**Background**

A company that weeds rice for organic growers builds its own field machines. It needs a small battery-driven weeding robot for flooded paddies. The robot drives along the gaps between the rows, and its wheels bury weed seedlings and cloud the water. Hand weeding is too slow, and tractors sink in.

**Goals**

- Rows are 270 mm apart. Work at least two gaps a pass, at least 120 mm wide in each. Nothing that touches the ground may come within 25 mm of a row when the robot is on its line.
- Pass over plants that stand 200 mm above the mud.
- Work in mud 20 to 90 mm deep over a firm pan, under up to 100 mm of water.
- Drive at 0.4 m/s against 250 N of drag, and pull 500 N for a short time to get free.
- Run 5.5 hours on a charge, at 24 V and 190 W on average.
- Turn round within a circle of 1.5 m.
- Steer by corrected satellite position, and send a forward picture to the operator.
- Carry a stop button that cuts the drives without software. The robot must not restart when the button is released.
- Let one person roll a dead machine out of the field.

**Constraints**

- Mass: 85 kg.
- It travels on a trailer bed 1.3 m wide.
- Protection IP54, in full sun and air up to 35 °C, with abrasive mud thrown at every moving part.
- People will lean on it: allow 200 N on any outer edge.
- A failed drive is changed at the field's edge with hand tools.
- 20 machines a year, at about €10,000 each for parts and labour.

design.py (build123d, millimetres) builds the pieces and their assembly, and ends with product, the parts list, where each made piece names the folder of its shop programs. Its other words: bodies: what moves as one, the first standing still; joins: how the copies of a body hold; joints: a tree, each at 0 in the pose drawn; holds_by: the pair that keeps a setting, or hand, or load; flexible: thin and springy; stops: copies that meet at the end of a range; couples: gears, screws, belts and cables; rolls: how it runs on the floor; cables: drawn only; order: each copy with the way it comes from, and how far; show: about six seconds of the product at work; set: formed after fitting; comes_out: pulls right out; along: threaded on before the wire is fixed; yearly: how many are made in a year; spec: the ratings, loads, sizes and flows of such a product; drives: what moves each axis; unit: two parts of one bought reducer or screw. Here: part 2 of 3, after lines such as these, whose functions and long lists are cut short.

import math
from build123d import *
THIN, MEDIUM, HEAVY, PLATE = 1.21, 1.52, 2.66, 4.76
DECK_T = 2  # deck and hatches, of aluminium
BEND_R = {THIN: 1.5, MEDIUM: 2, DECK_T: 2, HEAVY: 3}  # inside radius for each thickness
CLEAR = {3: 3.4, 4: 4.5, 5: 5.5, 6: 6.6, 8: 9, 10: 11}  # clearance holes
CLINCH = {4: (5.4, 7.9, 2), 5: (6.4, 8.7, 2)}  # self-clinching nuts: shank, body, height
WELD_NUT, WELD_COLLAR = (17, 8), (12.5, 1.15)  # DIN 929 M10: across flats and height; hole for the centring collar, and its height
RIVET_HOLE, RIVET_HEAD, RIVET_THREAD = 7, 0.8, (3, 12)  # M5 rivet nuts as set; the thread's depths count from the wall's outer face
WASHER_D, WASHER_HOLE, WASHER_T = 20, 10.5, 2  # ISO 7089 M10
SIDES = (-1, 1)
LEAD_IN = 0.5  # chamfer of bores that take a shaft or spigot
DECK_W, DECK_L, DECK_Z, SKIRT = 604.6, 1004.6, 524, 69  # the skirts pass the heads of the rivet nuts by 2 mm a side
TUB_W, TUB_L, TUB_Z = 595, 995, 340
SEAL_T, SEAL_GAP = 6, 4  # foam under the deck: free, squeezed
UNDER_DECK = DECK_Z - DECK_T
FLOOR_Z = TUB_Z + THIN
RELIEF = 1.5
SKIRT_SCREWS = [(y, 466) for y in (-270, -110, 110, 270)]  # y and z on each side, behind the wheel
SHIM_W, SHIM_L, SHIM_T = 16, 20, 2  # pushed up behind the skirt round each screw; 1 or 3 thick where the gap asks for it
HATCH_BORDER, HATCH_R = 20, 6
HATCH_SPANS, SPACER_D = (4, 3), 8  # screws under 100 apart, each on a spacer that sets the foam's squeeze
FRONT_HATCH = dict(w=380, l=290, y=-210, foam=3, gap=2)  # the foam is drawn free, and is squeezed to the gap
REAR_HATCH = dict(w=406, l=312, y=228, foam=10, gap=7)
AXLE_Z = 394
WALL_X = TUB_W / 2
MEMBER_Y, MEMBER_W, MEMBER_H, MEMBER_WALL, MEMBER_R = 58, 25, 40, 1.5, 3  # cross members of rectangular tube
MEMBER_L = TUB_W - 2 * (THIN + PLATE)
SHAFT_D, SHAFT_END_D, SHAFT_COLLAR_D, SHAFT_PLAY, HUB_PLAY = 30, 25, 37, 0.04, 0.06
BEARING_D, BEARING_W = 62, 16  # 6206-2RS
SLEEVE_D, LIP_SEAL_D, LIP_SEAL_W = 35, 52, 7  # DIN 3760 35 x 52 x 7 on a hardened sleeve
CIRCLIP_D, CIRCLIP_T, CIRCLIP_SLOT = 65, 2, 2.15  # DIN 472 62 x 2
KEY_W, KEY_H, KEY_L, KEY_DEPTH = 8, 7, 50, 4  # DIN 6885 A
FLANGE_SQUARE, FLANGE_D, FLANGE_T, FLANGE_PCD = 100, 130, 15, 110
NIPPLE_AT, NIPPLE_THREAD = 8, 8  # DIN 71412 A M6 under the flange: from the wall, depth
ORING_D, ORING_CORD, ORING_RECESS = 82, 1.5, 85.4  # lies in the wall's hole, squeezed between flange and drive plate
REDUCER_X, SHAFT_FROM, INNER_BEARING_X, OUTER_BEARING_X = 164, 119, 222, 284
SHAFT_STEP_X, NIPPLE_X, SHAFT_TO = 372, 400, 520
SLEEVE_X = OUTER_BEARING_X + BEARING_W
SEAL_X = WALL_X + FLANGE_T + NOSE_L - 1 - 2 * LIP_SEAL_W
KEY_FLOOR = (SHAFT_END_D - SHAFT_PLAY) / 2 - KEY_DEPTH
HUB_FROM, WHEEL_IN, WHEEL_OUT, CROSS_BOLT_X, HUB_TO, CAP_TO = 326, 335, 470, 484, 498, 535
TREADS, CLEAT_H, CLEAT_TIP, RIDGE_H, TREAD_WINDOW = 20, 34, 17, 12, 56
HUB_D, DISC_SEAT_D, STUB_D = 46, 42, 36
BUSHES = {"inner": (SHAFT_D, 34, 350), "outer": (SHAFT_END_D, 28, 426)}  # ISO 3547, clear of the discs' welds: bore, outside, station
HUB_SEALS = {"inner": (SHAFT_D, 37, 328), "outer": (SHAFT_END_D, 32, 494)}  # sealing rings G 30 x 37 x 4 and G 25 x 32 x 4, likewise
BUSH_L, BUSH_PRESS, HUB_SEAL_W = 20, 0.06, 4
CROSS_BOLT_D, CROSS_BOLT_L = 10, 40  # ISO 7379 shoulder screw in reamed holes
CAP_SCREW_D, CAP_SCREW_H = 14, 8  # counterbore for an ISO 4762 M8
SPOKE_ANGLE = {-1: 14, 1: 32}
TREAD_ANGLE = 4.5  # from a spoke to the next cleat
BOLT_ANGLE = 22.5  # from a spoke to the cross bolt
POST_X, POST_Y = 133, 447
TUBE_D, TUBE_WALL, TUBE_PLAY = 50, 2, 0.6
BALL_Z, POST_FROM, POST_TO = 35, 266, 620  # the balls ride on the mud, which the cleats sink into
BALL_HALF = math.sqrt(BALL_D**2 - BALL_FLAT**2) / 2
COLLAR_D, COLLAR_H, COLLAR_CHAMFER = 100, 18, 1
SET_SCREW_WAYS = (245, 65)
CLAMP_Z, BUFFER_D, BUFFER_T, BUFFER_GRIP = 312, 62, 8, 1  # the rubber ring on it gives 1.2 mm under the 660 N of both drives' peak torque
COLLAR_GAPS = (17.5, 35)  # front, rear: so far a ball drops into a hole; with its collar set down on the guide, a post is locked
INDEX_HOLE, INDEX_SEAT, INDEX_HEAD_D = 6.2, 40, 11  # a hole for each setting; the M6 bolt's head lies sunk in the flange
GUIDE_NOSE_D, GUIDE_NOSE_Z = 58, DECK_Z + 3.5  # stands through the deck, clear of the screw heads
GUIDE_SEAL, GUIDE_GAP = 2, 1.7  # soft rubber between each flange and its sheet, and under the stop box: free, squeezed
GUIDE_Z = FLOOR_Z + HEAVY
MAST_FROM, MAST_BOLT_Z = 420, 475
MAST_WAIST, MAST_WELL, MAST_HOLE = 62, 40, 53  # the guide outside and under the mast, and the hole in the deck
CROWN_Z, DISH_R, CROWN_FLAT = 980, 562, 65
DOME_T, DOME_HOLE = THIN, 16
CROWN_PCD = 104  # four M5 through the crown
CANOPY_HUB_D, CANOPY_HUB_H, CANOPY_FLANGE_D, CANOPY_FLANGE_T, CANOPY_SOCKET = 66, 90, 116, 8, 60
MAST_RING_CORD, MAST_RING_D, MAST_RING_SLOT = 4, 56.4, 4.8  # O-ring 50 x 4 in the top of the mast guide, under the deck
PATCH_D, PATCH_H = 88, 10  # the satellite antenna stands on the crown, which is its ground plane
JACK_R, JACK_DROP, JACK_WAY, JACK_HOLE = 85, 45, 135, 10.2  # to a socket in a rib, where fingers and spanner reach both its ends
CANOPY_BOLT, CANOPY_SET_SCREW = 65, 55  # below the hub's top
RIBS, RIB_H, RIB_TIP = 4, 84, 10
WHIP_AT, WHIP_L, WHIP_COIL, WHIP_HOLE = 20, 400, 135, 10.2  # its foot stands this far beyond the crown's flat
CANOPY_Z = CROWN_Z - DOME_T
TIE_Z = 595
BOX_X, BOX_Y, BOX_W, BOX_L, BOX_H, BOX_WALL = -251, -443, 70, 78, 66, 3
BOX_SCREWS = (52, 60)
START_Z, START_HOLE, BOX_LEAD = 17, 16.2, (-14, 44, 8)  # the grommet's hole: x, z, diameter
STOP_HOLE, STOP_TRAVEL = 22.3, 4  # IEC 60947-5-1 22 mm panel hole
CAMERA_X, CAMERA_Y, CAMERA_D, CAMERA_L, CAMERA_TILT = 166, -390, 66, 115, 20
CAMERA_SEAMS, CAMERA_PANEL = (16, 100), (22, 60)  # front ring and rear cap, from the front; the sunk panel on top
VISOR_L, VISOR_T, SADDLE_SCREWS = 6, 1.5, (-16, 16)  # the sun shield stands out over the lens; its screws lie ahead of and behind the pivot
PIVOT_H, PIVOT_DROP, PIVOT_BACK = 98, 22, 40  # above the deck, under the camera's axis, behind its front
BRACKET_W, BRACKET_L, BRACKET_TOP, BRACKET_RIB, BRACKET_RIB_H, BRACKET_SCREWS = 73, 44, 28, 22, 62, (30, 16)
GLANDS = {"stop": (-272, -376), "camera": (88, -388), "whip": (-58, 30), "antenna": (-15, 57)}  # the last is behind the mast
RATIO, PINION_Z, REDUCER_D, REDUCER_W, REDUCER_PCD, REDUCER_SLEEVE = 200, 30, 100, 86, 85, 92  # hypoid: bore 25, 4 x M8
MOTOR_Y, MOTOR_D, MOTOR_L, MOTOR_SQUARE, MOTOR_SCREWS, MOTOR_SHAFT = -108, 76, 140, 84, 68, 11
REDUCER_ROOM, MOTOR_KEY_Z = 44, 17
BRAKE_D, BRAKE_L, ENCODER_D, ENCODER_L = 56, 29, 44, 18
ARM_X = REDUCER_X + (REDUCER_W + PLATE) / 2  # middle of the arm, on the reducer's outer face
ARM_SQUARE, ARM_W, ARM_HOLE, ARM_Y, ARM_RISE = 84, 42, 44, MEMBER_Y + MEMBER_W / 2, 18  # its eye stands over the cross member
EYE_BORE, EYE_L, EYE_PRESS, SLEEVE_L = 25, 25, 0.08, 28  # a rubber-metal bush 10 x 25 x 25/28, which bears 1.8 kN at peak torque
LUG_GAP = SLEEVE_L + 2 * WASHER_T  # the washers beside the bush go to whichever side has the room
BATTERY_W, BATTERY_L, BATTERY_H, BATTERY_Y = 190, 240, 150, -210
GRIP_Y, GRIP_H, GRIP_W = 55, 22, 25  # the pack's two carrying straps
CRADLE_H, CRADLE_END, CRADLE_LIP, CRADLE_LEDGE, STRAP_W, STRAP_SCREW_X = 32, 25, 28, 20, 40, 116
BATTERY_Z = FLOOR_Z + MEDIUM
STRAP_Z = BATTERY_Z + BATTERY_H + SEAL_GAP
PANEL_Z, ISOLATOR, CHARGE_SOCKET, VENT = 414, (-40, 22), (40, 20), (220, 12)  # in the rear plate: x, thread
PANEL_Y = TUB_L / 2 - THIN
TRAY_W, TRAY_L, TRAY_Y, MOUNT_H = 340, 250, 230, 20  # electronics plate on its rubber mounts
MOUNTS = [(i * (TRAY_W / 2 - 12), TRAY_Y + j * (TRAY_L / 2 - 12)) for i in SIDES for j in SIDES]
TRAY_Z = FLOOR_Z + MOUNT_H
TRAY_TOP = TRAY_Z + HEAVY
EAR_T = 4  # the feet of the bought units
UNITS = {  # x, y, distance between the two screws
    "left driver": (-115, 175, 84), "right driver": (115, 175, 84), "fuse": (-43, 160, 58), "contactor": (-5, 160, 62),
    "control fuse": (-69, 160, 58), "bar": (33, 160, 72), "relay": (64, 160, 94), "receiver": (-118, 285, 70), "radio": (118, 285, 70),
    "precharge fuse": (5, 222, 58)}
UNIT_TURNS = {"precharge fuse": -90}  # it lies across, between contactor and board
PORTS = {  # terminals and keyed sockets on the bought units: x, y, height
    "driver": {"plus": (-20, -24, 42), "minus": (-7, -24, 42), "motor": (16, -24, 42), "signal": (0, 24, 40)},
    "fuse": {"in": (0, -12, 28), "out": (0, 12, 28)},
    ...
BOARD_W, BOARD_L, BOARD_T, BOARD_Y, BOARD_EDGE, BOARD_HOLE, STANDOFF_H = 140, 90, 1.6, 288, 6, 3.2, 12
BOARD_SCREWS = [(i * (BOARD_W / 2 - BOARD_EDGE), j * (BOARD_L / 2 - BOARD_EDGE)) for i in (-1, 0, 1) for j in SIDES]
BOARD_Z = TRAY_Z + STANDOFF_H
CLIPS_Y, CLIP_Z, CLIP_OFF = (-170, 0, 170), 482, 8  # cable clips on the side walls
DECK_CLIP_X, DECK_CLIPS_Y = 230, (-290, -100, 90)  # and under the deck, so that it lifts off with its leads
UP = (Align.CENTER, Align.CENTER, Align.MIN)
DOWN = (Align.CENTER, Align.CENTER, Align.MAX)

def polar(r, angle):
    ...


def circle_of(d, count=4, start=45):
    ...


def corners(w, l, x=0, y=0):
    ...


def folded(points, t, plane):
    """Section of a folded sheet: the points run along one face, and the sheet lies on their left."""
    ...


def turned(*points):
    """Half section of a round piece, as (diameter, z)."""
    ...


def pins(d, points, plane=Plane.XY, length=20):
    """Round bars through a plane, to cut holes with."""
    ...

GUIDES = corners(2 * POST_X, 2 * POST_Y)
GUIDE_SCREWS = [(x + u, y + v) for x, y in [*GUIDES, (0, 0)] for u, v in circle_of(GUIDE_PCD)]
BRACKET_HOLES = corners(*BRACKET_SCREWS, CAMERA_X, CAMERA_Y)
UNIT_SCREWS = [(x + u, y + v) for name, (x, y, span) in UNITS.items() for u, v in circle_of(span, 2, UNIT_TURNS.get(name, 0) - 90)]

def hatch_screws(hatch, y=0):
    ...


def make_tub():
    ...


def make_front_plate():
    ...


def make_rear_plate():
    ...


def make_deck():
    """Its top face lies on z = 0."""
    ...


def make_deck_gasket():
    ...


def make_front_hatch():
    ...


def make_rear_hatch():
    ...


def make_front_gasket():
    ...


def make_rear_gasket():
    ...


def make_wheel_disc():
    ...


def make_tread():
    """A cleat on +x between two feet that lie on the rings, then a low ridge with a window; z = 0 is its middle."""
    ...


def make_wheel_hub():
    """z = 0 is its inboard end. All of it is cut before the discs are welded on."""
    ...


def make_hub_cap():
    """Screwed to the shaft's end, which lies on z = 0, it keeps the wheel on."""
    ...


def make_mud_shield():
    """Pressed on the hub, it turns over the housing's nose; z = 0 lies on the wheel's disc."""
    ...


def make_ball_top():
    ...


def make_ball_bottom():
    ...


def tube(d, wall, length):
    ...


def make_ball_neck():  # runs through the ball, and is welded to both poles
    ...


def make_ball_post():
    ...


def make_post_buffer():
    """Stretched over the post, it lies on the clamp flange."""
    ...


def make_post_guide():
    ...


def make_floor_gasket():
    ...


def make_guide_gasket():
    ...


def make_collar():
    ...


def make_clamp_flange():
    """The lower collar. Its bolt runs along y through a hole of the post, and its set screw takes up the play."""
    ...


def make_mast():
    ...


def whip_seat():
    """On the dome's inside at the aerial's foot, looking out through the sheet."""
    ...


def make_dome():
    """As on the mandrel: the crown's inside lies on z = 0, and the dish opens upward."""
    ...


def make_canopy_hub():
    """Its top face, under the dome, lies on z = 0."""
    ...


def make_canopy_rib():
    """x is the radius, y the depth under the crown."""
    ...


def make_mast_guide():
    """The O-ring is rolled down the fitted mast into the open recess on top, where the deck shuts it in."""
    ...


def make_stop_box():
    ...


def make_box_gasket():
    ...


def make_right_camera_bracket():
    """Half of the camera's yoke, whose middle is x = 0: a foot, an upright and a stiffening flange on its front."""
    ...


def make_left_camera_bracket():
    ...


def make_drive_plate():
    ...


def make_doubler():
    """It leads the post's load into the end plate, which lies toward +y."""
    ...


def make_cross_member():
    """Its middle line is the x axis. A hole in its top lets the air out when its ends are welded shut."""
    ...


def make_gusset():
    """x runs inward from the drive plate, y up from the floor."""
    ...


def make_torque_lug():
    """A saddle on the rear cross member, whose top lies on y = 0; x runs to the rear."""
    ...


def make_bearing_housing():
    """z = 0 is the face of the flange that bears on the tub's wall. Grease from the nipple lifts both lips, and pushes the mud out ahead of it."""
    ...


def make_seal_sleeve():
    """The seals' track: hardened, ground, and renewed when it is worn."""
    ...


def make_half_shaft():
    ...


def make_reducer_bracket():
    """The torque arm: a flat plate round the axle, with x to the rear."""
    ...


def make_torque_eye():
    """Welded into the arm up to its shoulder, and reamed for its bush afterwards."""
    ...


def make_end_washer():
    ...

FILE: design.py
def make_battery_tray():
    w, l, edge = BATTERY_W / 2 + 2 + MEDIUM, BATTERY_L / 2 + 1 + MEDIUM, BEND_R[MEDIUM] + MEDIUM + RELIEF
    lip, under = w + CRADLE_LIP, CRADLE_H - MEDIUM
    with BuildPart() as tray:
        extrude(folded([(-lip, under), (-w, under), (-w, 0), (w, 0), (w, under), (lip, under)], MEDIUM, Plane.XZ), amount=l - edge, both=True)
        extrude(folded([(-l, CRADLE_END), (-l, 0), (l, 0), (l, CRADLE_END)], MEDIUM, Plane.YZ), amount=w - edge - 10, both=True)
        with BuildSketch():
            RectangleRounded(BATTERY_W - 2 * CRADLE_LEDGE, BATTERY_L - 2 * CRADLE_LEDGE, HATCH_R)
        extrude(amount=MEDIUM, mode=Mode.SUBTRACT)
        add(pins(CLINCH[5][0], [(s * STRAP_SCREW_X, 0) for s in SIDES], Plane.XY.offset(CRADLE_H)), mode=Mode.SUBTRACT)
    return tray.part


def make_battery_strap():
    w, high = BATTERY_W / 2 + 2, STRAP_Z - FLOOR_Z - CRADLE_H
    lip = w + CRADLE_LIP
    with BuildPart() as strap:
        extrude(folded([(-lip, 0), (-w, 0), (-w, high), (w, high), (w, 0), (lip, 0)], HEAVY, Plane.XZ), amount=STRAP_W / 2, both=True)
        add(pins(CLEAR[5], [(s * STRAP_SCREW_X, 0) for s in SIDES]), mode=Mode.SUBTRACT)
    return strap.part


def make_battery_pad():
    with BuildPart() as pad:
        Box(BATTERY_W - 20, STRAP_W, SEAL_T, align=UP)
    return pad.part


def make_electronics_plate():
    holes = [(CLEAR[6], MOUNTS), (CLINCH[4][0], UNIT_SCREWS), (4.2, [(x, BOARD_Y + y) for x, y in BOARD_SCREWS])]
    with BuildPart() as plate:
        with BuildSketch():
            RectangleRounded(TRAY_W, TRAY_L, HATCH_R)
            for d, points in holes:
                with Locations(*[(x, y - TRAY_Y) for x, y in points]):
                    Circle(d / 2, mode=Mode.SUBTRACT)
        extrude(amount=HEAVY)
    return plate.part


def make_control_board():
    with BuildPart() as board:
        with BuildSketch():
            Rectangle(BOARD_W, BOARD_L)
            with Locations(*BOARD_SCREWS):
                Circle(BOARD_HOLE / 2, mode=Mode.SUBTRACT)
        extrude(amount=BOARD_T)
    return board.part




def make_bearing_inner():
    d, w = SHAFT_D, BEARING_W
    return round_unit((d + 2, 0), (40.3, 0), (40.3, w), (d + 2, w), (d, w - 1), (d, 1))


def make_bearing_outer():
    """With the balls and both seals."""
    with BuildPart() as ring:
        revolve(turned((40.7, 0.5), (54, 0.5), (54, 0), (BEARING_D - 2, 0), (BEARING_D, 1), (BEARING_D, BEARING_W - 1), (BEARING_D - 2, BEARING_W),
                       (54, BEARING_W), (54, BEARING_W - 0.5), (40.7, BEARING_W - 0.5)), Axis.Z)
    return ring.part


def make_lip_seal():
    """The air side lies on z = 0."""
    d, out, w = SLEEVE_D, LIP_SEAL_D, LIP_SEAL_W
    with BuildPart() as seal:
        revolve(turned((out - 1, 0), (out, 0.7), (out, w - 0.7), (out - 1, w), (out - 4.5, w), (out - 4.5, 2), (d + 4, 2), (d + 4, 5), (d + 5, 6),
                       (d + 3.2, 6.6), (d, 5), (d + 2.9, 2), (d + 3, 0)), Axis.Z)
    return seal.part


def make_hub_bush(name):
    """Drawn with the bore that it has once it is pressed in."""
    d, out, _ = BUSHES[name]
    out += BUSH_PRESS
    return round_unit((d + 0.6, 0), (out - 0.8, 0), (out, 1.2), (out, BUSH_L - 1.2), (out - 0.8, BUSH_L), (d + 0.6, BUSH_L), (d, BUSH_L - 0.3), (d, 0.3))


def make_hub_seal(name):
    """The lip is drawn free. It faces +z, toward the mud, and lets spent grease out."""
    (d, out, _), w = HUB_SEALS[name], HUB_SEAL_W
    return round_unit((out - 0.6, 0), (out, 0.4), (out, w), (out - 2, w), (out - 2, 1.4), (d + 2.4, 1.4), (d + 0.8, w - 0.3), (d - 1, w - 0.8), (d + 0.4, 0))


def make_bush_shell():
    """The three parts of the torque arm's bush have their middles on z = 0."""
    d, half = EYE_BORE + EYE_PRESS, EYE_L / 2
    return round_unit((22, -half), (d - 0.8, -half), (d, 1 - half), (d, half - 1), (d - 0.8, half), (22, half))


def make_bush_rubber():
    return round_unit((15, -EYE_L / 2), (22, 1 - EYE_L / 2), (22, EYE_L / 2 - 1), (15, EYE_L / 2))


def make_bush_sleeve():
    return round_unit((10.1, -SLEEVE_L / 2), (15, -SLEEVE_L / 2), (15, SLEEVE_L / 2), (10.1, SLEEVE_L / 2))


def make_grease_nipple():
    with BuildPart() as nipple:
        add(round_unit((2.5, -5.5), (5, -5.5), (6, -5), (6, 3), (4.9, 4.4), (4.9, 5.8), (6.5, 6.8), (6.5, 7.9), (3.2, 10.5), (0, 10.5), (0, 3), (2.5, 3)))
        add(hexagon(7, 3, 2.5))
    return nipple.part


def make_circlip():
    with BuildPart() as ring:
        with BuildSketch():
            Circle(CIRCLIP_D / 2)
            with Locations((0, -1)):
                Circle(CIRCLIP_D / 2 - 4.5, mode=Mode.SUBTRACT)
            with Locations((-6.5, -28), (6.5, -28)):
                Circle(3.2)
                Circle(1.25, mode=Mode.SUBTRACT)
            Rectangle(8, CIRCLIP_D, align=(Align.CENTER, Align.MAX), mode=Mode.SUBTRACT)
        extrude(amount=CIRCLIP_T)
    return ring.part


def o_ring(d, cord):
    with BuildPart() as ring:
        Torus((d + cord) / 2, cord / 2)
    return ring.part


def key(w, h, l):
    """Its underside lies on x = 0, its length along z."""
    with BuildPart() as bar:
        with BuildSketch(Plane.YZ):
            SlotOverall(l, w, rotation=90)
        extrude(amount=h)
    return bar.part


INPUT_LINE = Plane((0, MOTOR_Y, PINION_Z), (0, 0, 1), (0, 1, 0))  # on the reducer: from the motor's flange along the pinion


def make_reducer_case():
    """The output runs along x through the origin, and the motor's flange faces -y."""
    with BuildPart() as case:
        Cylinder(REDUCER_D / 2, REDUCER_W, rotation=(0, 90, 0))
        with BuildSketch(INPUT_LINE):
            RectangleRounded(MOTOR_SQUARE, MOTOR_SQUARE, 8)
            with Locations(*corners(MOTOR_SCREWS, MOTOR_SCREWS)):
                Circle(3, mode=Mode.SUBTRACT)
        extrude(amount=12)
        with Locations(INPUT_LINE):
            Cylinder(36, 88, align=UP)  # helical stages
        Cylinder(41, REDUCER_ROOM, rotation=(0, 90, 0), mode=Mode.SUBTRACT)  # greased for life
        Cylinder(20.1, REDUCER_W, rotation=(0, 90, 0), mode=Mode.SUBTRACT)
        with Locations(INPUT_LINE):
            for d, start, length in ((50, 0, 3), (24.2, 0, 30), (60, 30, 34), (16.4, 64, 32)):
                with Locations((0, 0, start)):
                    Cylinder(d / 2, length, align=UP, mode=Mode.SUBTRACT)
        add(pins(8, [(0, MOTOR_Y + MOTOR_KEY_Z)], Plane.XY.offset(PINION_Z + 30), 50), mode=Mode.SUBTRACT)  # reaches the set screw
        for side in SIDES:
            add(pins(8, circle_of(REDUCER_PCD), Plane.YZ.offset(side * REDUCER_W / 2), 28), mode=Mode.SUBTRACT)
    return case.part


def make_reducer_output():
    """Hollow shaft with the crown wheel, along z."""
    with BuildPart() as output:
        Cylinder(20, REDUCER_SLEEVE)
        Cylinder(23, REDUCER_ROOM - 0.2)  # its shoulders lie between the case's two bearings
        with Locations((0, 0, 8.5)):
            Cylinder(40, 12, align=UP)
        Cylinder(SHAFT_END_D / 2, REDUCER_SLEEVE, mode=Mode.SUBTRACT)
        chamfer(output.edges().filter_by(GeomType.CIRCLE).group_by(SortBy.RADIUS)[0], LEAD_IN)
        Box(SHAFT_END_D / 2 + 3.3, KEY_W, REDUCER_SLEEVE, align=(Align.MIN, Align.CENTER, Align.CENTER), mode=Mode.SUBTRACT)
    return output.part


def make_reducer_input():
    """Input hub, helical stages and hypoid pinion as one, along z from the motor's flange"""
    with BuildPart() as pinion:
        revolve(turned((MOTOR_SHAFT, 4), (24, 4), (24, 32), (56, 32), (56, 62), (16, 62), (16, 90), (12, 94), (0, 94), (0, 28), (MOTOR_SHAFT, 28)), Axis.Z)
        Box(MOTOR_SHAFT / 2 + 1.8, 4, 28, align=(Align.MIN, Align.CENTER, Align.MIN), mode=Mode.SUBTRACT)
        add(pins(4, [(0, MOTOR_KEY_Z)], Plane.YZ.offset(10), 10), mode=Mode.SUBTRACT)  # set screw on the key
    return pinion.part


def make_motor_stator():
    """The flange's face lies on z = 0, the terminal box toward +x."""
    with BuildPart() as stator:
        with BuildSketch():
            RectangleRounded(MOTOR_SQUARE, MOTOR_SQUARE, 8)
            with Locations(*corners(MOTOR_SCREWS, MOTOR_SCREWS)):
                Circle(CLEAR[6] / 2, mode=Mode.SUBTRACT)
        extrude(amount=-10)
        Cylinder(24.98, 2.5, align=UP)
        Cylinder(MOTOR_D / 2, MOTOR_L, align=DOWN)
        with Locations((MOTOR_D / 2 + 8, 0, -110)):
            Box(28, 36, 40)
        with Locations((MOTOR_D / 2 + 14, 0, -90)):
            Cylinder(7, 10, align=UP)  # gland
        with Locations((0, 0, -14)):
            Cylinder(29, MOTOR_L - 24, align=DOWN, mode=Mode.SUBTRACT)
        Cylinder(MOTOR_SHAFT / 2 + 0.05, 3 * MOTOR_L, mode=Mode.SUBTRACT)
    return stator.part


def make_motor_rotor():
    d, tail = MOTOR_SHAFT, -MOTOR_L - BRAKE_L - ENCODER_L + 5
    with BuildPart() as rotor:
        revolve(turned((0, 26), (0, tail), (8, tail), (8, -MOTOR_L), (d, -MOTOR_L), (d, -126), (26, -126), (26, -104), (56, -100), (56, -24),
                       (d, -20), (d, 25.5), (d - 1, 26)), Axis.Z)
        add(Pos(d / 2 - 2.5, 0, MOTOR_KEY_Z) * key(4, 4, 16), mode=Mode.SUBTRACT)
    return rotor.part


def make_brake_coil():
    with BuildPart() as coil:
        Cylinder(BRAKE_D / 2, BRAKE_L, align=DOWN)
        with Locations((BRAKE_D / 2, 0, -18)):
            Box(8, 10, 10)  # lead outlet
        Cylinder(21.5, 5, align=DOWN, mode=Mode.SUBTRACT)
        Cylinder(7.5, BRAKE_L, align=DOWN, mode=Mode.SUBTRACT)
    return coil.part


def make_brake_disc():
    with BuildPart() as disc:
        revolve(turned((8, -0.1), (8, -10), (14, -10), (14, -4.9), (41, -4.9), (41, -0.1)), Axis.Z)
    return disc.part


def make_encoder_case():
    with BuildPart() as case:
        Cylinder(ENCODER_D / 2, ENCODER_L, align=DOWN)
        Cylinder(ENCODER_D / 2 - 4, ENCODER_L - 3, align=DOWN, mode=Mode.SUBTRACT)
        with Locations((12, 0, -ENCODER_L)):
            Cylinder(5, 6, align=DOWN)  # socket
    return case.part


def make_encoder_disc():
    with BuildPart() as disc:
        revolve(turned((8, -3), (8, -11), (32, -11), (32, -10), (13, -10), (13, -3)), Axis.Z)
    return disc.part


# ---------------------------------------------------------------- bought electrical units


def unit(name, width, body, base):
    """A unit's body on its foot with two screw holes, and its terminals rising from the height base."""
    span = UNITS.get(name, UNITS["left driver"])[2]
    with BuildPart() as whole:
        with BuildSketch():
            RectangleRounded(width, span + 12, 3)
            with Locations((0, -span / 2), (0, span / 2)):
                Circle(CLEAR[4] / 2, mode=Mode.SUBTRACT)
        extrude(amount=EAR_T)
        add(body)
        for x, y, top in PORTS[name].values():
            with Locations((x, y, base)):
                Cylinder(5, top - base, align=UP)
    return whole.part


def block(w, l, h, r=3):
    with BuildPart() as box:
        Box(w, l, h, align=UP)
        fillet(box.edges().filter_by(Axis.Z), r)
    return box.part


def make_motor_driver():
    with BuildPart() as body:
        add(block(64, 70, 34))
        with Locations((0, 0, 12)):
            with GridLocations(0, 8, 1, 8):
                Box(64, 4, 16, mode=Mode.SUBTRACT)  # heat sink
    return unit("driver", 64, body.part, 34)


def make_fuse_holder():
    return unit("fuse", 24, block(24, 44, 20), 20)


def make_contactor():
    return unit("contactor", 24, block(46, 46, 52, 20), 52)


def make_stud_bar():
    return unit("bar", 20, block(20, 58, 14), 14)


def make_safety_relay():  # on a short length of mounting rail
    return unit("relay", 28, block(22.5, 82, 100, 1), 100)


def make_receiver():
    return unit("receiver", 56, block(56, 56, 22), 22)


def make_radio():
    return unit("radio", 56, block(56, 56, 22), 22)


def make_battery():
    with BuildPart() as pack:
        add(block(BATTERY_W, BATTERY_L, BATTERY_H, 8))
        chamfer(pack.edges().group_by(Axis.Z)[0], 2)
        for x, y, z in PORTS["battery"].values():
            with Locations((x, y, z)):
                Box(16, 20, 16)  # shrouded terminals that face the rear
        grip = [(-70, BATTERY_H - 3), (-50, BATTERY_H + GRIP_H), (50, BATTERY_H + GRIP_H), (70, BATTERY_H - 3)]
        for side in SIDES:
            extrude(folded(grip, MEDIUM, Plane.XZ.offset(side * GRIP_Y)), amount=GRIP_W / 2, both=True)
    return pack.part


def round_unit(*points):
    with BuildPart() as piece:
        revolve(turned(*points), Axis.Z)
    return piece.part


def hexagon(across, h, bore):
    with BuildPart() as nut:
        with BuildSketch():
            RegularPolygon(across / 2, 6, major_radius=False)
            Circle(bore / 2, mode=Mode.SUBTRACT)
        extrude(amount=h)
    return nut.part


def make_isolator():
    """Like all panel units: z = 0 is the panel's outer face."""
    with BuildPart() as switch:
        add(round_unit((0, -38), (46, -38), (46, -THIN), (ISOLATOR[1], -THIN), (ISOLATOR[1], 14), (10, 14), (10, 2), (0, 2)))
        with Locations((-12, 0, -38), (12, 0, -38)):
            Cylinder(5, 12, align=DOWN)
    return switch.part


def make_isolator_key():
    with BuildPart() as handle:
        with Locations((0, 0, 2)):
            Cylinder(5, 16, align=UP)
        with Locations((0, 0, 16)):
            add(block(44, 10, 18))
    return handle.part


def make_charge_socket():
    return round_unit((0, -24), (CHARGE_SOCKET[1], -24), (CHARGE_SOCKET[1], 0), (28, 0), (28, 3), (24, 3), (24, 16), (22, 17), (0, 17))


def make_vent():
    return round_unit((6, -8), (VENT[1], -8), (VENT[1], 0), (17, 0), (17, 5), (13, 7), (0, 7), (0, 4), (6, 4))


def make_gland():
    with BuildPart() as gland:
        add(round_unit((6, -8), (12, -8), (12, 0), (14.5, 0), (14.5, 15), (13, 19), (9, 21), (6, 21)))
        for z, h in ((1, 4), (6, 7)):
            add(Pos(0, 0, z) * hexagon(15, h, 10))
    return gland.part


def make_stop_body():
    return round_unit((0, -13), (22, -13), (22, 0), (26, 0), (26, 2), (24, 2), (24, 18), (0, 18))


def make_stop_head():
    with BuildPart() as head:
        add(round_unit((24.2, 12), (27, 12), (27, 37), (40, 39), (40, 44), (0, 44), (0, 18 + STOP_TRAVEL), (24.2, 18 + STOP_TRAVEL)))
        fillet(head.edges().group_by(Axis.Z)[-1], 3)
    return head.part


def make_stop_contacts():
    with BuildPart() as contacts:
        with Locations((0, 0, -13)):
            Box(29.5, 29.5, 6, align=DOWN)
            with GridLocations(0, 10, 1, 2):
                Box(38, 9.7, 34, align=DOWN)
    return contacts.part


def make_start_button():  # its plunger is drawn in one with its body
    return round_unit((0, -20), (16, -20), (16, 0), (25, 0), (25, 2), (22, 3.5), (17, 3.5), (17, 2.5), (16, 2.5), (16, 5), (0, 5.5))


CAMERA_LINE = Pos(0, -PIVOT_BACK, PIVOT_DROP) * Rot(-90, 0, 0)  # from the rim of the lens hood backward


def make_camera():
    """The pivot is the x axis, and the lens looks along -y."""
    skirt = PIVOT_DROP - 4
    with BuildPart() as visor:
        with Locations((0, 0, -VISOR_L)):
            add(tube(CAMERA_D + 2 * VISOR_T, VISOR_T + 0.2, VISOR_L + CAMERA_SEAMS[1]))
        with BuildSketch(Plane.YZ):
            Polygon((-CAMERA_D / 2, -VISOR_L), (skirt, CAMERA_SEAMS[0]), (skirt, CAMERA_L), (-CAMERA_D, CAMERA_L), (-CAMERA_D, -VISOR_L), align=None)
        extrude(amount=CAMERA_D, both=True, mode=Mode.INTERSECT)
        for way in (20, 160):
            with Locations(*[along((*polar(CAMERA_D / 2, way), PIVOT_BACK + z), (*polar(1, way), 0)) for z in SADDLE_SCREWS]):
                add(round_unit((0, 0), (5, 0), (5, 2.2), (3.5, 3), (0, 3)))
    with BuildPart() as camera:
        with Locations(CAMERA_LINE):
            Cylinder(CAMERA_D / 2, CAMERA_L, align=UP)
            fillet(camera.edges().filter_by(GeomType.CIRCLE).sort_by(Axis.Y)[-1], 8)
            with Locations(*[(0, 0, z) for z in CAMERA_SEAMS]):
                add(tube(CAMERA_D + 2, 1.8, 1), mode=Mode.SUBTRACT)
            add(visor.part)
            with Locations((0, -CAMERA_D / 2 - VISOR_T, sum(CAMERA_SEAMS) / 2)):
                Box(CAMERA_PANEL[0], 6, CAMERA_PANEL[1], mode=Mode.SUBTRACT)
            with Locations((0, 16, CAMERA_L)):
                Cylinder(5, 6, align=UP)  # cable outlet
        with Locations((0, 0, 3)):
            Box(BRACKET_W - 2 * HEAVY, 20, 24)
        with Locations(CAMERA_LINE):
            Cylinder(CAMERA_D / 2 - 3, 14, align=UP, mode=Mode.SUBTRACT)
        for side in SIDES:
            add(pins(6, [(0, 0)], Plane.YZ.offset(side * BRACKET_W / 2), 28), mode=Mode.SUBTRACT)
    return camera.part


def make_camera_lens():
    return round_unit((0, 7), (30, 8), (CAMERA_D - 6, 11), (CAMERA_D - 6, 14), (0, 14))


def make_whip_foot():
    with BuildPart() as foot:
        add(round_unit((0, -14), (10, -14), (10, 0), (24, 0), (24, 4), (14, 8), (12, 16), (0, 16)))
    return foot.part


def make_whip():
    return round_unit((0, 16), (11, 16), (9, 40), (8, WHIP_COIL), (3.5, WHIP_COIL + 6), (3, WHIP_L - 8), (6, WHIP_L - 6), (5, WHIP_L), (0, WHIP_L))


def make_patch_antenna():
    with BuildPart() as puck:
        add(round_unit((0, 0), (PATCH_D, 0), (PATCH_D, 2), (PATCH_D - 24, PATCH_H), (0, PATCH_H)))
        fillet(puck.edges().group_by(Axis.Z)[-1], 12)
    return puck.part


def make_antenna_jack():
    with BuildPart() as jack:
        add(round_unit((0, -18), (6.3, -18), (6.3, -11), (10, -11), (10, 3), (6.3, 3), (6.3, 11), (0, 11)))
        add(hexagon(13, 3, 6.3))
    return jack.part


MAST_LEADS = [polar(TUBE_D / 2 + 1.7, way) for way in (180, 105)]  # of aerial and antenna, on the mast


def make_cable_tie():
    with BuildPart() as tie:
        with BuildSketch():
            for wall, mode in ((1.3, Mode.ADD), (0, Mode.SUBTRACT)):
                Circle(TUBE_D / 2 + wall, mode=mode)
                with Locations(*MAST_LEADS):
                    Circle(2 + wall, mode=mode)
            with Locations((TUBE_D / 2 + 3, 0)):
                Rectangle(5, 8)
        extrude(amount=2.4, both=True)
    return tie.part


def make_grommet():
    hole = BOX_LEAD[2]
    return round_unit((4, -BOX_WALL - 1.5), (hole + 3, -BOX_WALL - 1.5), (hole + 3, -BOX_WALL), (hole, -BOX_WALL), (hole, 0), (hole + 3, 0), (hole + 3, 1.5), (4, 1.5))


def make_post_plug():
    bore = TUBE_D - 2 * TUBE_WALL
    return round_unit((bore - 8, -16), (bore - 1, -16), (bore + 1, -13), (bore + 1, -1), (0, -1), (0, -5), (bore - 8, -5))


def make_cable_clip():
    """Its adhesive base lies on z = 0, and the cables run along x."""
    with BuildPart() as clip:
        Box(24, 32, 1.5, align=UP)
        Box(10, 27, 2 * CLIP_OFF - 1, align=UP)
        with Locations((0, 0, CLIP_OFF)):
            Box(10, 23, 10, mode=Mode.SUBTRACT)
    return clip.part


def make_mount_plate():
    return round_unit((6, 0), (19.4, 0), (19.4, 2), (9.4, 2), (9.4, 7), (0, 7), (0, 6), (6, 6))


def make_mount_rubber():
    return round_unit((9.4, 2), (20, 2), (20, MOUNT_H - 2), (9.4, MOUNT_H - 2), (9.4, MOUNT_H - 7), (0, MOUNT_H - 7), (0, 7), (9.4, 7))


# ---------------------------------------------------------------- fasteners

CAP_HEADS = {3: (5.5, 2.5), 4: (7, 3), 6: (10, 5), 8: (13, 6), 10: (16, 8)}  # ISO 4762: head, key
LOCK_NUTS = {8: (13, 6.8, 9.2), 10: (16, 8.4, 11.4)}  # ISO 7040: across flats, height of the hexagon, height
BUTTON_HEADS = {4: (7.6, 2.2, 2.5), 5: (9.5, 2.75, 3), 6: (10.5, 3.3, 4)}  # ISO 7380: head, height, key


def screw(d, length, head, top, key_size):
    with BuildPart() as piece:
        add(round_unit((0, -length), (d - 1, -length), (d, 0.5 - length), (d, 0), *head, (0, top)))
        with BuildSketch(Plane.XY.offset(top)):
            RegularPolygon(key_size / 2, 6, major_radius=False)
        extrude(amount=-0.55 * (top or d), mode=Mode.SUBTRACT)
    return piece.part


def cap_screw(d, length):
    across, key_size = CAP_HEADS[d]
    return screw(d, length, [(across, 0), (across, 0.9 * d), (across - 0.2 * d, d)], d, key_size)


def button_screw(d, length):
    across, h, key_size = BUTTON_HEADS[d]
    return screw(d, length, [(across, 0), (across, 0.15 * h), (0.9 * across, 0.45 * h), (0.7 * across, 0.8 * h), (0.42 * across, h)], h, key_size)


def flanged_screw(length):
    """ISO 7380-2 M5."""
    return screw(5, length, [(11.8, 0), (11.8, 1), (8.7, 1), (6.7, 2.2), (4, 2.75)], 2.75, 3)


def make_shoulder_screw():
    """The shoulder ends on z = 0, where the nut seats, and the head stands above it."""
    d, length = CROSS_BOLT_D - 0.02, CROSS_BOLT_L
    with BuildPart() as bolt:
        add(round_unit((0, -13), (6.5, -13), (8, -12.2), (8, -2.8), (6.25, -2.8), (6.25, 0), (d - 0.6, 0), (d, 0.3), (d, length),
                       (16, length), (16, length + 6.4), (14.8, length + 7), (0, length + 7)))
        with BuildSketch(Plane.XY.offset(length + 7)):
            RegularPolygon(2.5, 6, major_radius=False)
        extrude(amount=-4.2, mode=Mode.SUBTRACT)
    return bolt.part


def lock_nut(d):
    across, h, top = LOCK_NUTS[d]
    with BuildPart() as nut:
        add(hexagon(across, h, d))
        add(round_unit((d, h), (0.94 * across, h), (0.8 * across, top), (d, top)))
    return nut.part


def clinch_nut(d):
    shank, across, h = CLINCH[d]
    return round_unit((d, -0.9), (shank, -0.9), (shank, 0), (across, 0), (across, h), (d, h))


def make_blind_nut():
    """A self-clinching M5 nut with a closed end, so that no water follows the screw."""
    shank, across, h = CLINCH[5]
    return round_unit((5, -0.9), (shank, -0.9), (shank, 0), (across, 0), (across, h), (7.5, h), (7.5, 10), (0, 10), (0, 8.5), (5, 8.5))


def make_rivet_nut():
    """M5 with a closed end, drawn as it is set: its sleeve has folded to a bulge behind the wall."""
    d, (start, end) = RIVET_HOLE - 0.1, RIVET_THREAD
    return round_unit((5.6, RIVET_HEAD), (10, RIVET_HEAD), (10, 0), (d, 0), (d, -THIN), (9.5, -THIN), (9.5, 0.6 - start), (d, -start), (d, -end - 2),
                      (d - 1, -end - 2.5), (0, -end - 2.5), (0, -end - 0.5), (5, -end - 0.5), (5, -start), (5.6, -start))


def make_skirt_shim():
    """Its slot is open toward +y, and ends round the screw at the origin."""
    with BuildPart() as shim:
        with BuildSketch():
            with Locations((0, SHIM_W / 2)):
                RectangleRounded(SHIM_W, SHIM_L, 2, align=(Align.CENTER, Align.MAX))
            SlotCenterPoint((0, SHIM_W / 2), (0, 0), CLEAR[5], mode=Mode.SUBTRACT)
        extrude(amount=SHIM_T)
    return shim.part


def make_weld_nut():
    (across, height), (hole, collar) = WELD_NUT, WELD_COLLAR
    with BuildPart() as nut:
        add(hexagon(across, height - collar, 10))
        add(round_unit((10, 0), (10, -collar), (hole - 0.1, -collar), (hole - 0.1, 0)))
    return nut.part


# ---------------------------------------------------------------- places


def along(origin, way, x_dir=None):
    return Location(Plane(origin=origin, x_dir=x_dir, z_dir=way))


def axle(side, x=0):
    """On the axle, x from the middle, looking outward with y up."""
    return along((side * x, 0, AXLE_Z), (side, 0, 0), (0, side, 0))


def wheel(side, x=0):
    return axle(side, x) * Rot(0, 0, -side * SPOKE_ANGLE[side])


def shaft(side, x=0):
    """Turned so that x lies along the key and the cross bolt."""
    return wheel(side, x) * Rot(0, 0, -BOLT_ANGLE)


def arm(side):
    """On the axle in the middle of a torque arm, with x to the rear and y up."""
    return along((side * ARM_X, 0, AXLE_Z), (1, 0, 0), (0, 1, 0))


def eye(side, z=0):
    """On the bolt of a torque arm, z outward from the middle of its bush."""
    return axle(side, ARM_X + z) * Pos(side * ARM_Y, ARM_RISE)


def motor(side, z=0):
    return Pos(side * REDUCER_X, 0, AXLE_Z) * Location(INPUT_LINE) * Pos(0, 0, z)


def panel(fitting, z=0):
    return along((fitting[0], PANEL_Y + z, PANEL_Z), (0, 1, 0), (1, 0, 0))


def on_tray(name):
    return Pos(*UNITS[name][:2], TRAY_TOP) * Rot(0, 0, UNIT_TURNS.get(name, 0))


FLIP = Rot(180, 0, 0)
NIPPLES = [*[axle(s, WALL_X + NIPPLE_AT) * along((0, -FLANGE_SQUARE / 2, 0), (0, -1, 0)) for s in SIDES],  # on the housings, then on the hubs
           *[shaft(s, NIPPLE_X) * along((HUB_D / 2, 0, 0), (1, 0, 0)) for s in SIDES]]
POSTS = [(-POST_X, -POST_Y), (POST_X, POST_Y)]
POST_PLACES = [Pos(x, y) * Rot(0, 0, SET_SCREW_WAYS[0]) for x, y in POSTS]  # x along the set screws, y along the flange's bolt
CLAMPS = [place * Pos(0, 0, CLAMP_Z) for place in POST_PLACES]
COLLARS = [place * Pos(0, 0, GUIDE_NOSE_Z + gap) for place, gap in zip(POST_PLACES, COLLAR_GAPS)]
SET_SCREWS = [along((s * COLLAR_D / 2, 0, COLLAR_H / 2), (s, 0, 0)) for s in (1, -1)]

GUIDE_PLACES = [Pos(x, y) * Rot(0, 0, 0 if y > 0 else 180) for x, y in GUIDES]  # y toward the end plate
DOME = Pos(0, 0, CANOPY_Z) * FLIP
WHIP = DOME * Location(whip_seat()) * Pos(0, 0, DOME_T)
JACK = along((*polar(JACK_R, JACK_WAY), CANOPY_Z - JACK_DROP), (*polar(1, JACK_WAY - 90), 0)) * Pos(0, 0, HEAVY / 2)  # on a rib, looking to the rear
BOX = Pos(BOX_X, BOX_Y, DECK_Z + GUIDE_GAP)
STOP = BOX * Pos(0, 0, BOX_H)
START = BOX * along((0, -BOX_L / 2, START_Z), (0, -1, 0))
CAMERA = Pos(CAMERA_X, CAMERA_Y + (BRACKET_TOP - BRACKET_L) / 2, DECK_Z + PIVOT_H) * Rot(CAMERA_TILT, 0, 0)
MAST_BOLTS = [(MAST_WAIST, MAST_BOLT_Z, 1), (CANOPY_HUB_D, CANOPY_Z - CANOPY_BOLT, -1)]  # the lower one draws out to the rear, away from the battery
QUARTERS = [(s, t) for s in SIDES for t in SIDES]  # left and right, front and rear
STRAP_SCREWS = [(s * STRAP_SCREW_X, BATTERY_Y) for s in SIDES]
FRONT_SCREWS, REAR_SCREWS = hatch_screws(FRONT_HATCH, FRONT_HATCH["y"]), hatch_screws(REAR_HATCH, REAR_HATCH["y"])
CLIPS = [*[along((s * (WALL_X - THIN), y, CLIP_Z), (-s, 0, 0), (0, 1, 0)) for s in SIDES for y in CLIPS_Y],
         *[along((s * DECK_CLIP_X, y, UNDER_DECK), (0, 0, -1), (0, 1, 0)) for s in SIDES for y in DECK_CLIPS_Y]]
SEALING_WASHER_T = 1.6
LUG_FACE = LUG_GAP / 2 + PLATE  # from the middle of the bush

if __name__ == "__main__":
    member, drive_plate, housing, half_shaft = make_cross_member(), make_drive_plate(), make_bearing_housing(), make_half_shaft()
    bracket, torque_eye, end_washer = make_reducer_bracket(), make_torque_eye(), make_end_washer()
    bush_shell, bush_rubber, bush_sleeve = make_bush_shell(), make_bush_rubber(), make_bush_sleeve()
    inner_bush, outer_bush, inner_seal, outer_seal = *map(make_hub_bush, BUSHES), *map(make_hub_seal, HUB_SEALS)
    inner_ring, outer_ring, lip_seal, circlip, spigot_ring = make_bearing_inner(), make_bearing_outer(), make_lip_seal(), make_circlip(), o_ring(ORING_D, ORING_CORD)
    case, output, pinion, stator, rotor = make_reducer_case(), make_reducer_output(), make_reducer_input(), make_motor_stator(), make_motor_rotor()
    coil, brake_disc, encoder, code_disc = make_brake_coil(), make_brake_disc(), make_encoder_case(), make_encoder_disc()
    disc, tread, hub, cap, shield = make_wheel_disc(), make_tread(), make_wheel_hub(), make_hub_cap(), make_mud_shield()
    sleeve, nipple, cross_bolt, bolt_washer = make_seal_sleeve(), make_grease_nipple(), make_shoulder_screw(), tube(WASHER_D, (WASHER_D - WASHER_HOLE) / 2, WASHER_T)
    guide, guide_gasket, floor_gasket, clamp, collar = make_post_guide(), make_guide_gasket(), make_floor_gasket(), make_clamp_flange(), make_collar()
    doubler, buffer, shim = make_doubler(), make_post_buffer(), make_skirt_shim()
    bottom, top, neck, post, plug = make_ball_bottom(), make_ball_top(), make_ball_neck(), make_ball_post(), make_post_plug()
    rib, driver, gland, clip, mount_plate, mount_rubber = make_canopy_rib(), make_motor_driver(), make_gland(), make_cable_clip(), make_mount_plate(), make_mount_rubber()
    shaft_key, motor_key, nut8, nut10, gland_nut = key(KEY_W, KEY_H, KEY_L), key(4, 4, 16), lock_nut(8), lock_nut(10), hexagon(17, 5, 12)
    m3x6, m4x10, m6x20, m6x80, m8x16, m8x20, m8x80, m10x30, m10x60 = [
        cap_screw(*size) for size in ((3, 6), (4, 10), (6, 20), (6, 80), (8, 16), (8, 20), (8, 80), (10, 30), (10, 60))]
    m5x8, m5x10, m5x16, m6x8, m6x12 = [button_screw(*size) for size in ((5, 8), (5, 10), (5, 16), (6, 8), (6, 12))]
    set_screw, washer, insert, standoff = screw(8, 25, [], 0, 4), tube(12, 2.8, SEALING_WASHER_T), round_unit((4, -8), (5, -8), (5, 0), (4, 0)), tube(4.2, 0.6, STANDOFF_H)
    key_screw, weld_nut, skirt_screw, deck_screw = screw(4, 5, [], 0, 2), make_weld_nut(), flanged_screw(16), flanged_screw(16)
    clinch4, clinch5, blind_nut, rivet_nut = clinch_nut(4), clinch_nut(5), make_blind_nut(), make_rivet_nut()
    gusset, lug, fuse_holder = make_gusset(), make_torque_lug(), make_fuse_holder()
    front_spacer, rear_spacer = [tube(SPACER_D, (SPACER_D - 5.3) / 2, hatch["gap"]) for hatch in (FRONT_HATCH, REAR_HATCH)]
    assembly = Compound(children=[
        Pos(0, 0, TUB_Z) * make_tub(),  # Tub-1
        along((0, -PANEL_Y, TUB_Z), (0, 1, 0), (-1, 0, 0)) * make_front_plate(),  # Front plate-1
        along((0, PANEL_Y, TUB_Z), (0, -1, 0), (1, 0, 0)) * make_rear_plate(),  # Rear plate-1
        *[Pos(0, 0, FLOOR_Z) * place * doubler for place in GUIDE_PLACES],  # Doubler
        *[along((s * WALL_X, y, z), (s, 0, 0)) * rivet_nut for s in SIDES for y, z in SKIRT_SCREWS],  # Skirt nut
        *[axle(s, MEMBER_L / 2) * drive_plate for s in SIDES],  # Drive plate
        *[axle(s, MEMBER_L / 2) * Pos(*p) * FLIP * weld_nut for s in SIDES for p in circle_of(FLANGE_PCD)],  # Weld nut
        *[Pos(0, s * ARM_Y, FLOOR_Z + MEMBER_H / 2) * member for s in SIDES],  # Cross member
        *[along((s * MEMBER_L / 2, t * (MEMBER_Y - HEAVY / 2), FLOOR_Z), (0, s, 0), (-s, 0, 0)) * Pos(0, 0, -HEAVY / 2) * gusset for s, t in QUARTERS],  # Gusset
        *[arm(s) * Pos(ARM_Y, FLOOR_Z + MEMBER_H - AXLE_Z, t * (LUG_GAP + PLATE) / 2) * lug for s, t in QUARTERS],  # Torque lug
        Pos(0, BATTERY_Y, FLOOR_Z) * make_battery_tray(),  # Battery tray-1
        *[Pos(x, y, FLOOR_Z + CRADLE_H - MEDIUM) * FLIP * clinch5 for x, y in STRAP_SCREWS],  # Tray nut
        *[axle(s, WALL_X) * housing for s in SIDES],  # Bearing housing
        *[axle(s, WALL_X - THIN / 2) * spigot_ring for s in SIDES],  # Housing O-ring
        *[place * nipple for place in NIPPLES],  # Grease nipple
        *[axle(s, WALL_X + FLANGE_T) * Pos(*p) * m10x30 for s in SIDES for p in circle_of(FLANGE_PCD)],  # Housing screw
        *[shaft(s, SHAFT_FROM) * half_shaft for s in SIDES],  # Half shaft
        *[axle(s, x) * inner_ring for s in SIDES for x in (INNER_BEARING_X, OUTER_BEARING_X)],  # Bearing inner ring
        *[axle(s, x) * outer_ring for s in SIDES for x in (INNER_BEARING_X, OUTER_BEARING_X)],  # Bearing outer ring
        *[axle(s, INNER_BEARING_X - CIRCLIP_T) * circlip for s in SIDES],  # Circlip
        *[axle(s, SLEEVE_X) * sleeve for s in SIDES],  # Seal sleeve
        *[axle(s, SEAL_X + k * LIP_SEAL_W) * lip_seal for s in SIDES for k in (0, 1)],  # Lip seal
        *[shaft(s, REDUCER_X) * Pos(KEY_FLOOR, 0) * shaft_key for s in SIDES],  # Shaft key
        *[Pos(s * REDUCER_X, 0, AXLE_Z) * case for s in SIDES],  # Reducer case
        *[shaft(s, REDUCER_X) * output for s in SIDES],  # Reducer output
        *[motor(s) * pinion for s in SIDES],  # Reducer input
        *[motor(s) * stator for s in SIDES],  # Motor stator
        *[motor(s) * rotor for s in SIDES],  # Motor rotor
        *[motor(s, MOTOR_KEY_Z) * Pos(MOTOR_SHAFT / 2 - 2.5, 0) * motor_key for s in SIDES],  # Motor key
        *[motor(s, MOTOR_KEY_Z) * along((12, 0, 0), (1, 0, 0)) * key_screw for s in SIDES],  # Key screw
        *[motor(s, -MOTOR_L) * coil for s in SIDES],  # Brake coil
        *[motor(s, -MOTOR_L) * brake_disc for s in SIDES],  # Brake disc
        *[motor(s, -MOTOR_L - BRAKE_L) * encoder for s in SIDES],  # Encoder case
        *[motor(s, -MOTOR_L - BRAKE_L) * code_disc for s in SIDES],  # Encoder disc
        *[motor(s, -10) * Pos(*p) * FLIP * m6x20 for s in SIDES for p in corners(MOTOR_SCREWS, MOTOR_SCREWS)],  # Motor screw
        *[arm(s) * bracket for s in SIDES],  # Reducer bracket
        *[axle(s, ARM_X + PLATE / 2) * Pos(*p) * m8x16 for s in SIDES for p in circle_of(REDUCER_PCD)],  # Reducer screw
        *[axle(s, REDUCER_X - REDUCER_SLEEVE / 2) * FLIP * end_washer for s in SIDES],  # End washer
        *[axle(s, REDUCER_X - REDUCER_SLEEVE / 2 - PLATE) * FLIP * m8x20 for s in SIDES],  # End screw
        *[eye(s, -EYE_L / 2) * torque_eye for s in SIDES],  # Torque eye
        *[eye(s) * bush_shell for s in SIDES],  # Bush shell
        *[eye(s) * bush_rubber for s in SIDES],  # Bush rubber
        *[eye(s) * bush_sleeve for s in SIDES],  # Bush sleeve
        *[eye(s, z) * bolt_washer for s in SIDES for z in (-LUG_GAP / 2, SLEEVE_L / 2, -LUG_FACE - WASHER_T, LUG_FACE)],  # Lug washer
        *[eye(s, -LUG_FACE - WASHER_T) * FLIP * m10x60 for s in SIDES],  # Bracket screw
        *[eye(s, LUG_FACE + WASHER_T) * nut10 for s in SIDES],  # Lug nut
        *[wheel(s, x) * disc for s in SIDES for x in (WHEEL_IN, WHEEL_OUT - HEAVY)],  # Wheel disc
        *[shaft(s, HUB_FROM) * hub for s in SIDES],  # Wheel hub
        *[wheel(s, (WHEEL_IN + WHEEL_OUT) / 2) * Rot(0, 0, k * 360 / TREADS - TREAD_ANGLE) * tread for s in SIDES for k in range(TREADS)],  # Tread
        *[axle(s, BUSHES["inner"][2]) * inner_bush for s in SIDES],  # Inner bush
        *[axle(s, BUSHES["outer"][2]) * outer_bush for s in SIDES],  # Outer bush
        *[axle(s, HUB_SEALS["inner"][2] + HUB_SEAL_W) * FLIP * inner_seal for s in SIDES],  # Inner hub seal
        *[axle(s, HUB_SEALS["outer"][2]) * outer_seal for s in SIDES],  # Outer hub seal
        *[axle(s, WHEEL_IN) * FLIP * shield for s in SIDES],  # Mud shield
        *[shaft(s, CROSS_BOLT_X) * along((-CROSS_BOLT_L / 2, 0, 0), (1, 0, 0)) * cross_bolt for s in SIDES],  # Hub bolt
        *[shaft(s, CROSS_BOLT_X) * along((t * STUB_D / 2, 0, 0), (t, 0, 0)) * bolt_washer for s, t in QUARTERS],  # Hub washer
        *[shaft(s, CROSS_BOLT_X) * along((-CROSS_BOLT_L / 2, 0, 0), (-1, 0, 0)) * nut8 for s in SIDES],  # Hub nut
        *[axle(s, SHAFT_TO) * cap for s in SIDES],  # Hub cap
        *[axle(s, CAP_TO - CAP_SCREW_H) * m8x20 for s in SIDES],  # Shaft screw
        *[Pos(0, 0, GUIDE_Z) * place * guide for place in GUIDE_PLACES],  # Post guide
        Pos(0, 0, FLOOR_Z) * make_mast_guide(),  # Mast guide-1
        *[Pos(*p) * floor_gasket for p in [*[(x, y, GUIDE_Z) for x, y in GUIDES], (0, 0, FLOOR_Z)]],  # Floor gasket
        *[Pos(0, 0, UNDER_DECK - GUIDE_SEAL) * place * guide_gasket for place in [*GUIDE_PLACES, Location()]],  # Guide gasket
        *[Pos(x, y, TUB_Z) * FLIP * m5x16 for x, y in GUIDE_SCREWS],  # Floor screw
        *[place * clamp for place in CLAMPS],  # Clamp flange
        *[place * along((0, INDEX_SEAT, COLLAR_H / 2), (0, 1, 0)) * m6x80 for place in CLAMPS],  # Flange screw
        *[place * SET_SCREWS[0] * set_screw for place in CLAMPS],  # Clamp screw
        *[place * Pos(0, 0, COLLAR_H) * buffer for place in CLAMPS],  # Post buffer
        *[Pos(x, y, BALL_Z + THIN) * bottom for x, y in POSTS],  # Ball bottom
        *[Pos(x, y, BALL_Z + 2 * BALL_HALF - THIN) * FLIP * top for x, y in POSTS],  # Ball top
        *[place * Pos(0, 0, BALL_Z + THIN) * neck for place in POST_PLACES],  # Ball neck
        *[place * Pos(0, 0, POST_FROM) * post for place in POST_PLACES],  # Ball post
        *[Pos(x, y, POST_TO) * plug for x, y in POSTS],  # Post plug
        *[place * collar for place in COLLARS],  # Collar
        *[place * way * set_screw for place in COLLARS for way in SET_SCREWS],  # Collar screw
        Pos(0, 0, MAST_FROM) * make_mast(),  # Mast-1
        Pos(0, 0, UNDER_DECK - MAST_RING_SLOT + MAST_RING_CORD / 2) * o_ring(TUBE_D, MAST_RING_CORD),  # Mast O-ring-1
        *[along((0, s * d / 2, z), (0, s, 0)) * m8x80 for d, z, s in MAST_BOLTS],  # Mast bolt
        *[along((0, -s * d / 2, z), (0, -s, 0)) * nut8 for d, z, s in MAST_BOLTS],  # Mast nut
        DOME * make_dome(),  # Dome-1
        Pos(0, 0, CANOPY_Z) * make_canopy_hub(),  # Canopy hub-1
        along((TUBE_D / 2 + 10, 0, CANOPY_Z - CANOPY_SET_SCREW), (1, 0, 0)) * screw(8, 10, [], 0, 4),  # Canopy screw-1
        *[DOME * Rot(0, 0, (k + 0.5) * 360 / RIBS) * Rot(90, 0, 0) * rib for k in range(RIBS)],  # Canopy rib
        *[Pos(x, y, CROWN_Z) * m5x8 for x, y in circle_of(CROWN_PCD)],  # Crown screw
        Pos(0, 0, CROWN_Z) * make_patch_antenna(),  # Satellite antenna-1
        JACK * make_antenna_jack(),  # Antenna socket-1
        JACK * Pos(0, 0, -HEAVY) * FLIP * hexagon(14, 4, 10),  # Antenna nut-1
        WHIP * make_whip_foot(),  # Aerial foot-1
        WHIP * make_whip(),  # Aerial whip-1
        WHIP * Pos(0, 0, -DOME_T - 0.03) * FLIP * hexagon(14, 4, 10),  # Aerial nut-1
        Pos(0, 0, TIE_Z) * make_cable_tie(),  # Cable tie-1
        Pos(0, BATTERY_Y, BATTERY_Z) * make_battery(),  # Battery-1
        Pos(0, BATTERY_Y, FLOOR_Z + CRADLE_H) * make_battery_strap(),  # Battery strap-1
        Pos(0, BATTERY_Y, STRAP_Z - SEAL_T) * make_battery_pad(),  # Battery pad-1
        *[Pos(x, y, FLOOR_Z + CRADLE_H + HEAVY) * m5x10 for x, y in STRAP_SCREWS],  # Strap screw
        *[Pos(x, y) * place * mount_plate for x, y in MOUNTS for place in (Pos(0, 0, FLOOR_Z), Pos(0, 0, TRAY_Z) * FLIP)],  # Mount plate
        *[Pos(x, y, FLOOR_Z) * mount_rubber for x, y in MOUNTS],  # Mount rubber
        *[Pos(x, y, TUB_Z - SEALING_WASHER_T) * washer for x, y in MOUNTS],  # Mount washer
        *[Pos(x, y) * place * m6x8 for place in (Pos(0, 0, TUB_Z - SEALING_WASHER_T) * FLIP, Pos(0, 0, TRAY_TOP)) for x, y in MOUNTS],  # Mount screw
        Pos(0, TRAY_Y, TRAY_Z) * make_electronics_plate(),  # Electronics plate-1
        *[Pos(x, y, TRAY_Z) * FLIP * clinch4 for x, y in UNIT_SCREWS],  # Unit nut
        *[on_tray(name) * driver for name in ("left driver", "right driver")],  # Motor driver
        on_tray("fuse") * fuse_holder,  # Main fuse-1
        on_tray("control fuse") * fuse_holder,  # Control fuse-1
        on_tray("precharge fuse") * fuse_holder,  # Precharge fuse-1
        on_tray("contactor") * make_contactor(),  # Contactor-1
        on_tray("bar") * make_stud_bar(),  # Minus bar-1
        on_tray("relay") * make_safety_relay(),  # Safety relay-1
        on_tray("receiver") * make_receiver(),  # Satellite receiver-1
        on_tray("radio") * make_radio(),  # Radio-1
        *[Pos(x, y, TRAY_TOP + EAR_T) * m4x10 for x, y in UNIT_SCREWS],  # Unit screw
        *[Pos(x, BOARD_Y + y, TRAY_Z) * standoff for x, y in BOARD_SCREWS],  # Standoff
        Pos(0, BOARD_Y, BOARD_Z) * make_control_board(),  # Control board-1
        *[Pos(x, BOARD_Y + y, BOARD_Z + BOARD_T) * m3x6 for x, y in BOARD_SCREWS],  # Board screw
        panel(ISOLATOR) * make_isolator(),  # Isolator-1
        panel(ISOLATOR) * make_isolator_key(),  # Isolator key-1
        panel(ISOLATOR) * hexagon(27, 6, ISOLATOR[1]),  # Isolator nut-1
        panel(CHARGE_SOCKET) * make_charge_socket(),  # Charging socket-1
        panel(CHARGE_SOCKET, -THIN) * FLIP * hexagon(24, 5, CHARGE_SOCKET[1]),  # Socket nut-1
        panel(VENT) * make_vent(),  # Vent-1
        panel(VENT, -THIN) * FLIP * gland_nut,  # Vent nut-1
        *[place * clip for place in CLIPS],  # Cable clip
        Pos(0, 0, DECK_Z) * make_deck(),  # Deck-1
        Pos(0, 0, UNDER_DECK - SEAL_T) * make_deck_gasket(),  # Deck gasket-1
        *[Pos(x, y, UNDER_DECK) * FLIP * blind_nut for x, y in FRONT_SCREWS + REAR_SCREWS + BRACKET_HOLES],  # Deck nut
        *[Pos(x, y, DECK_Z) * deck_screw for x, y in GUIDE_SCREWS],  # Deck screw
        *[along((s * DECK_W / 2, y, z), (s, 0, 0)) * skirt_screw for s in SIDES for y, z in SKIRT_SCREWS],  # Skirt screw
        *[along((s * (WALL_X + RIVET_HEAD), y, z), (s, 0, 0), (0, s, 0)) * shim for s in SIDES for y, z in SKIRT_SCREWS],  # Skirt shim
        Pos(0, FRONT_HATCH["y"], DECK_Z + (FRONT_HATCH["gap"] - FRONT_HATCH["foam"]) / 2) * make_front_gasket(),  # Front gasket-1
        *[Pos(x, y, DECK_Z) * front_spacer for x, y in FRONT_SCREWS],  # Front spacer
        Pos(0, FRONT_HATCH["y"], DECK_Z + FRONT_HATCH["gap"]) * make_front_hatch(),  # Front hatch-1
        *[Pos(x, y, DECK_Z + FRONT_HATCH["gap"] + DECK_T) * m5x10 for x, y in FRONT_SCREWS],  # Front hatch screw
        Pos(0, REAR_HATCH["y"], DECK_Z + (REAR_HATCH["gap"] - REAR_HATCH["foam"]) / 2) * make_rear_gasket(),  # Rear gasket-1
        *[Pos(x, y, DECK_Z) * rear_spacer for x, y in REAR_SCREWS],  # Rear spacer
        Pos(0, REAR_HATCH["y"], DECK_Z + REAR_HATCH["gap"]) * make_rear_hatch(),  # Rear hatch-1
        *[Pos(x, y, DECK_Z + REAR_HATCH["gap"] + DECK_T) * m5x16 for x, y in REAR_SCREWS],  # Rear hatch screw
        *[Pos(x, y, DECK_Z) * gland for x, y in GLANDS.values()],  # Gland
        *[Pos(x, y, UNDER_DECK) * FLIP * gland_nut for x, y in GLANDS.values()],  # Gland nut
        Pos(BOX_X, BOX_Y, DECK_Z) * make_box_gasket(),  # Box gasket-1
        BOX * make_stop_box(),  # Stop box-1
        BOX * along((BOX_LEAD[0], BOX_L / 2, BOX_LEAD[1]), (0, 1, 0)) * make_grommet(),  # Grommet-1
        *[BOX * Pos(*p) * FLIP * insert for p in corners(*BOX_SCREWS)],  # Box insert
        *[BOX * Pos(*p, -GUIDE_GAP - DECK_T) * FLIP * m4x10 for p in corners(*BOX_SCREWS)],  # Box screw
        STOP * make_stop_body(),  # Stop button body-1
        STOP * make_stop_head(),  # Stop button head-1
        STOP * Pos(0, 0, -BOX_WALL) * FLIP * tube(29, 3.5, 6),  # Stop button ring-1
        STOP * make_stop_contacts(),  # Stop button contacts-1
        START * make_start_button(),  # Start button-1
        START * Pos(0, 0, -BOX_WALL) * FLIP * hexagon(19, 3, 16),  # Start button nut-1
        Pos(CAMERA_X, CAMERA_Y, DECK_Z) * make_left_camera_bracket(),  # Left camera bracket-1
        Pos(CAMERA_X, CAMERA_Y, DECK_Z) * make_right_camera_bracket(),  # Right camera bracket-1
        *[Pos(x, y, DECK_Z + HEAVY) * m5x10 for x, y in BRACKET_HOLES],  # Yoke screw
        CAMERA * make_camera(),  # Camera-1
        CAMERA * CAMERA_LINE * make_camera_lens(),  # Camera lens-1
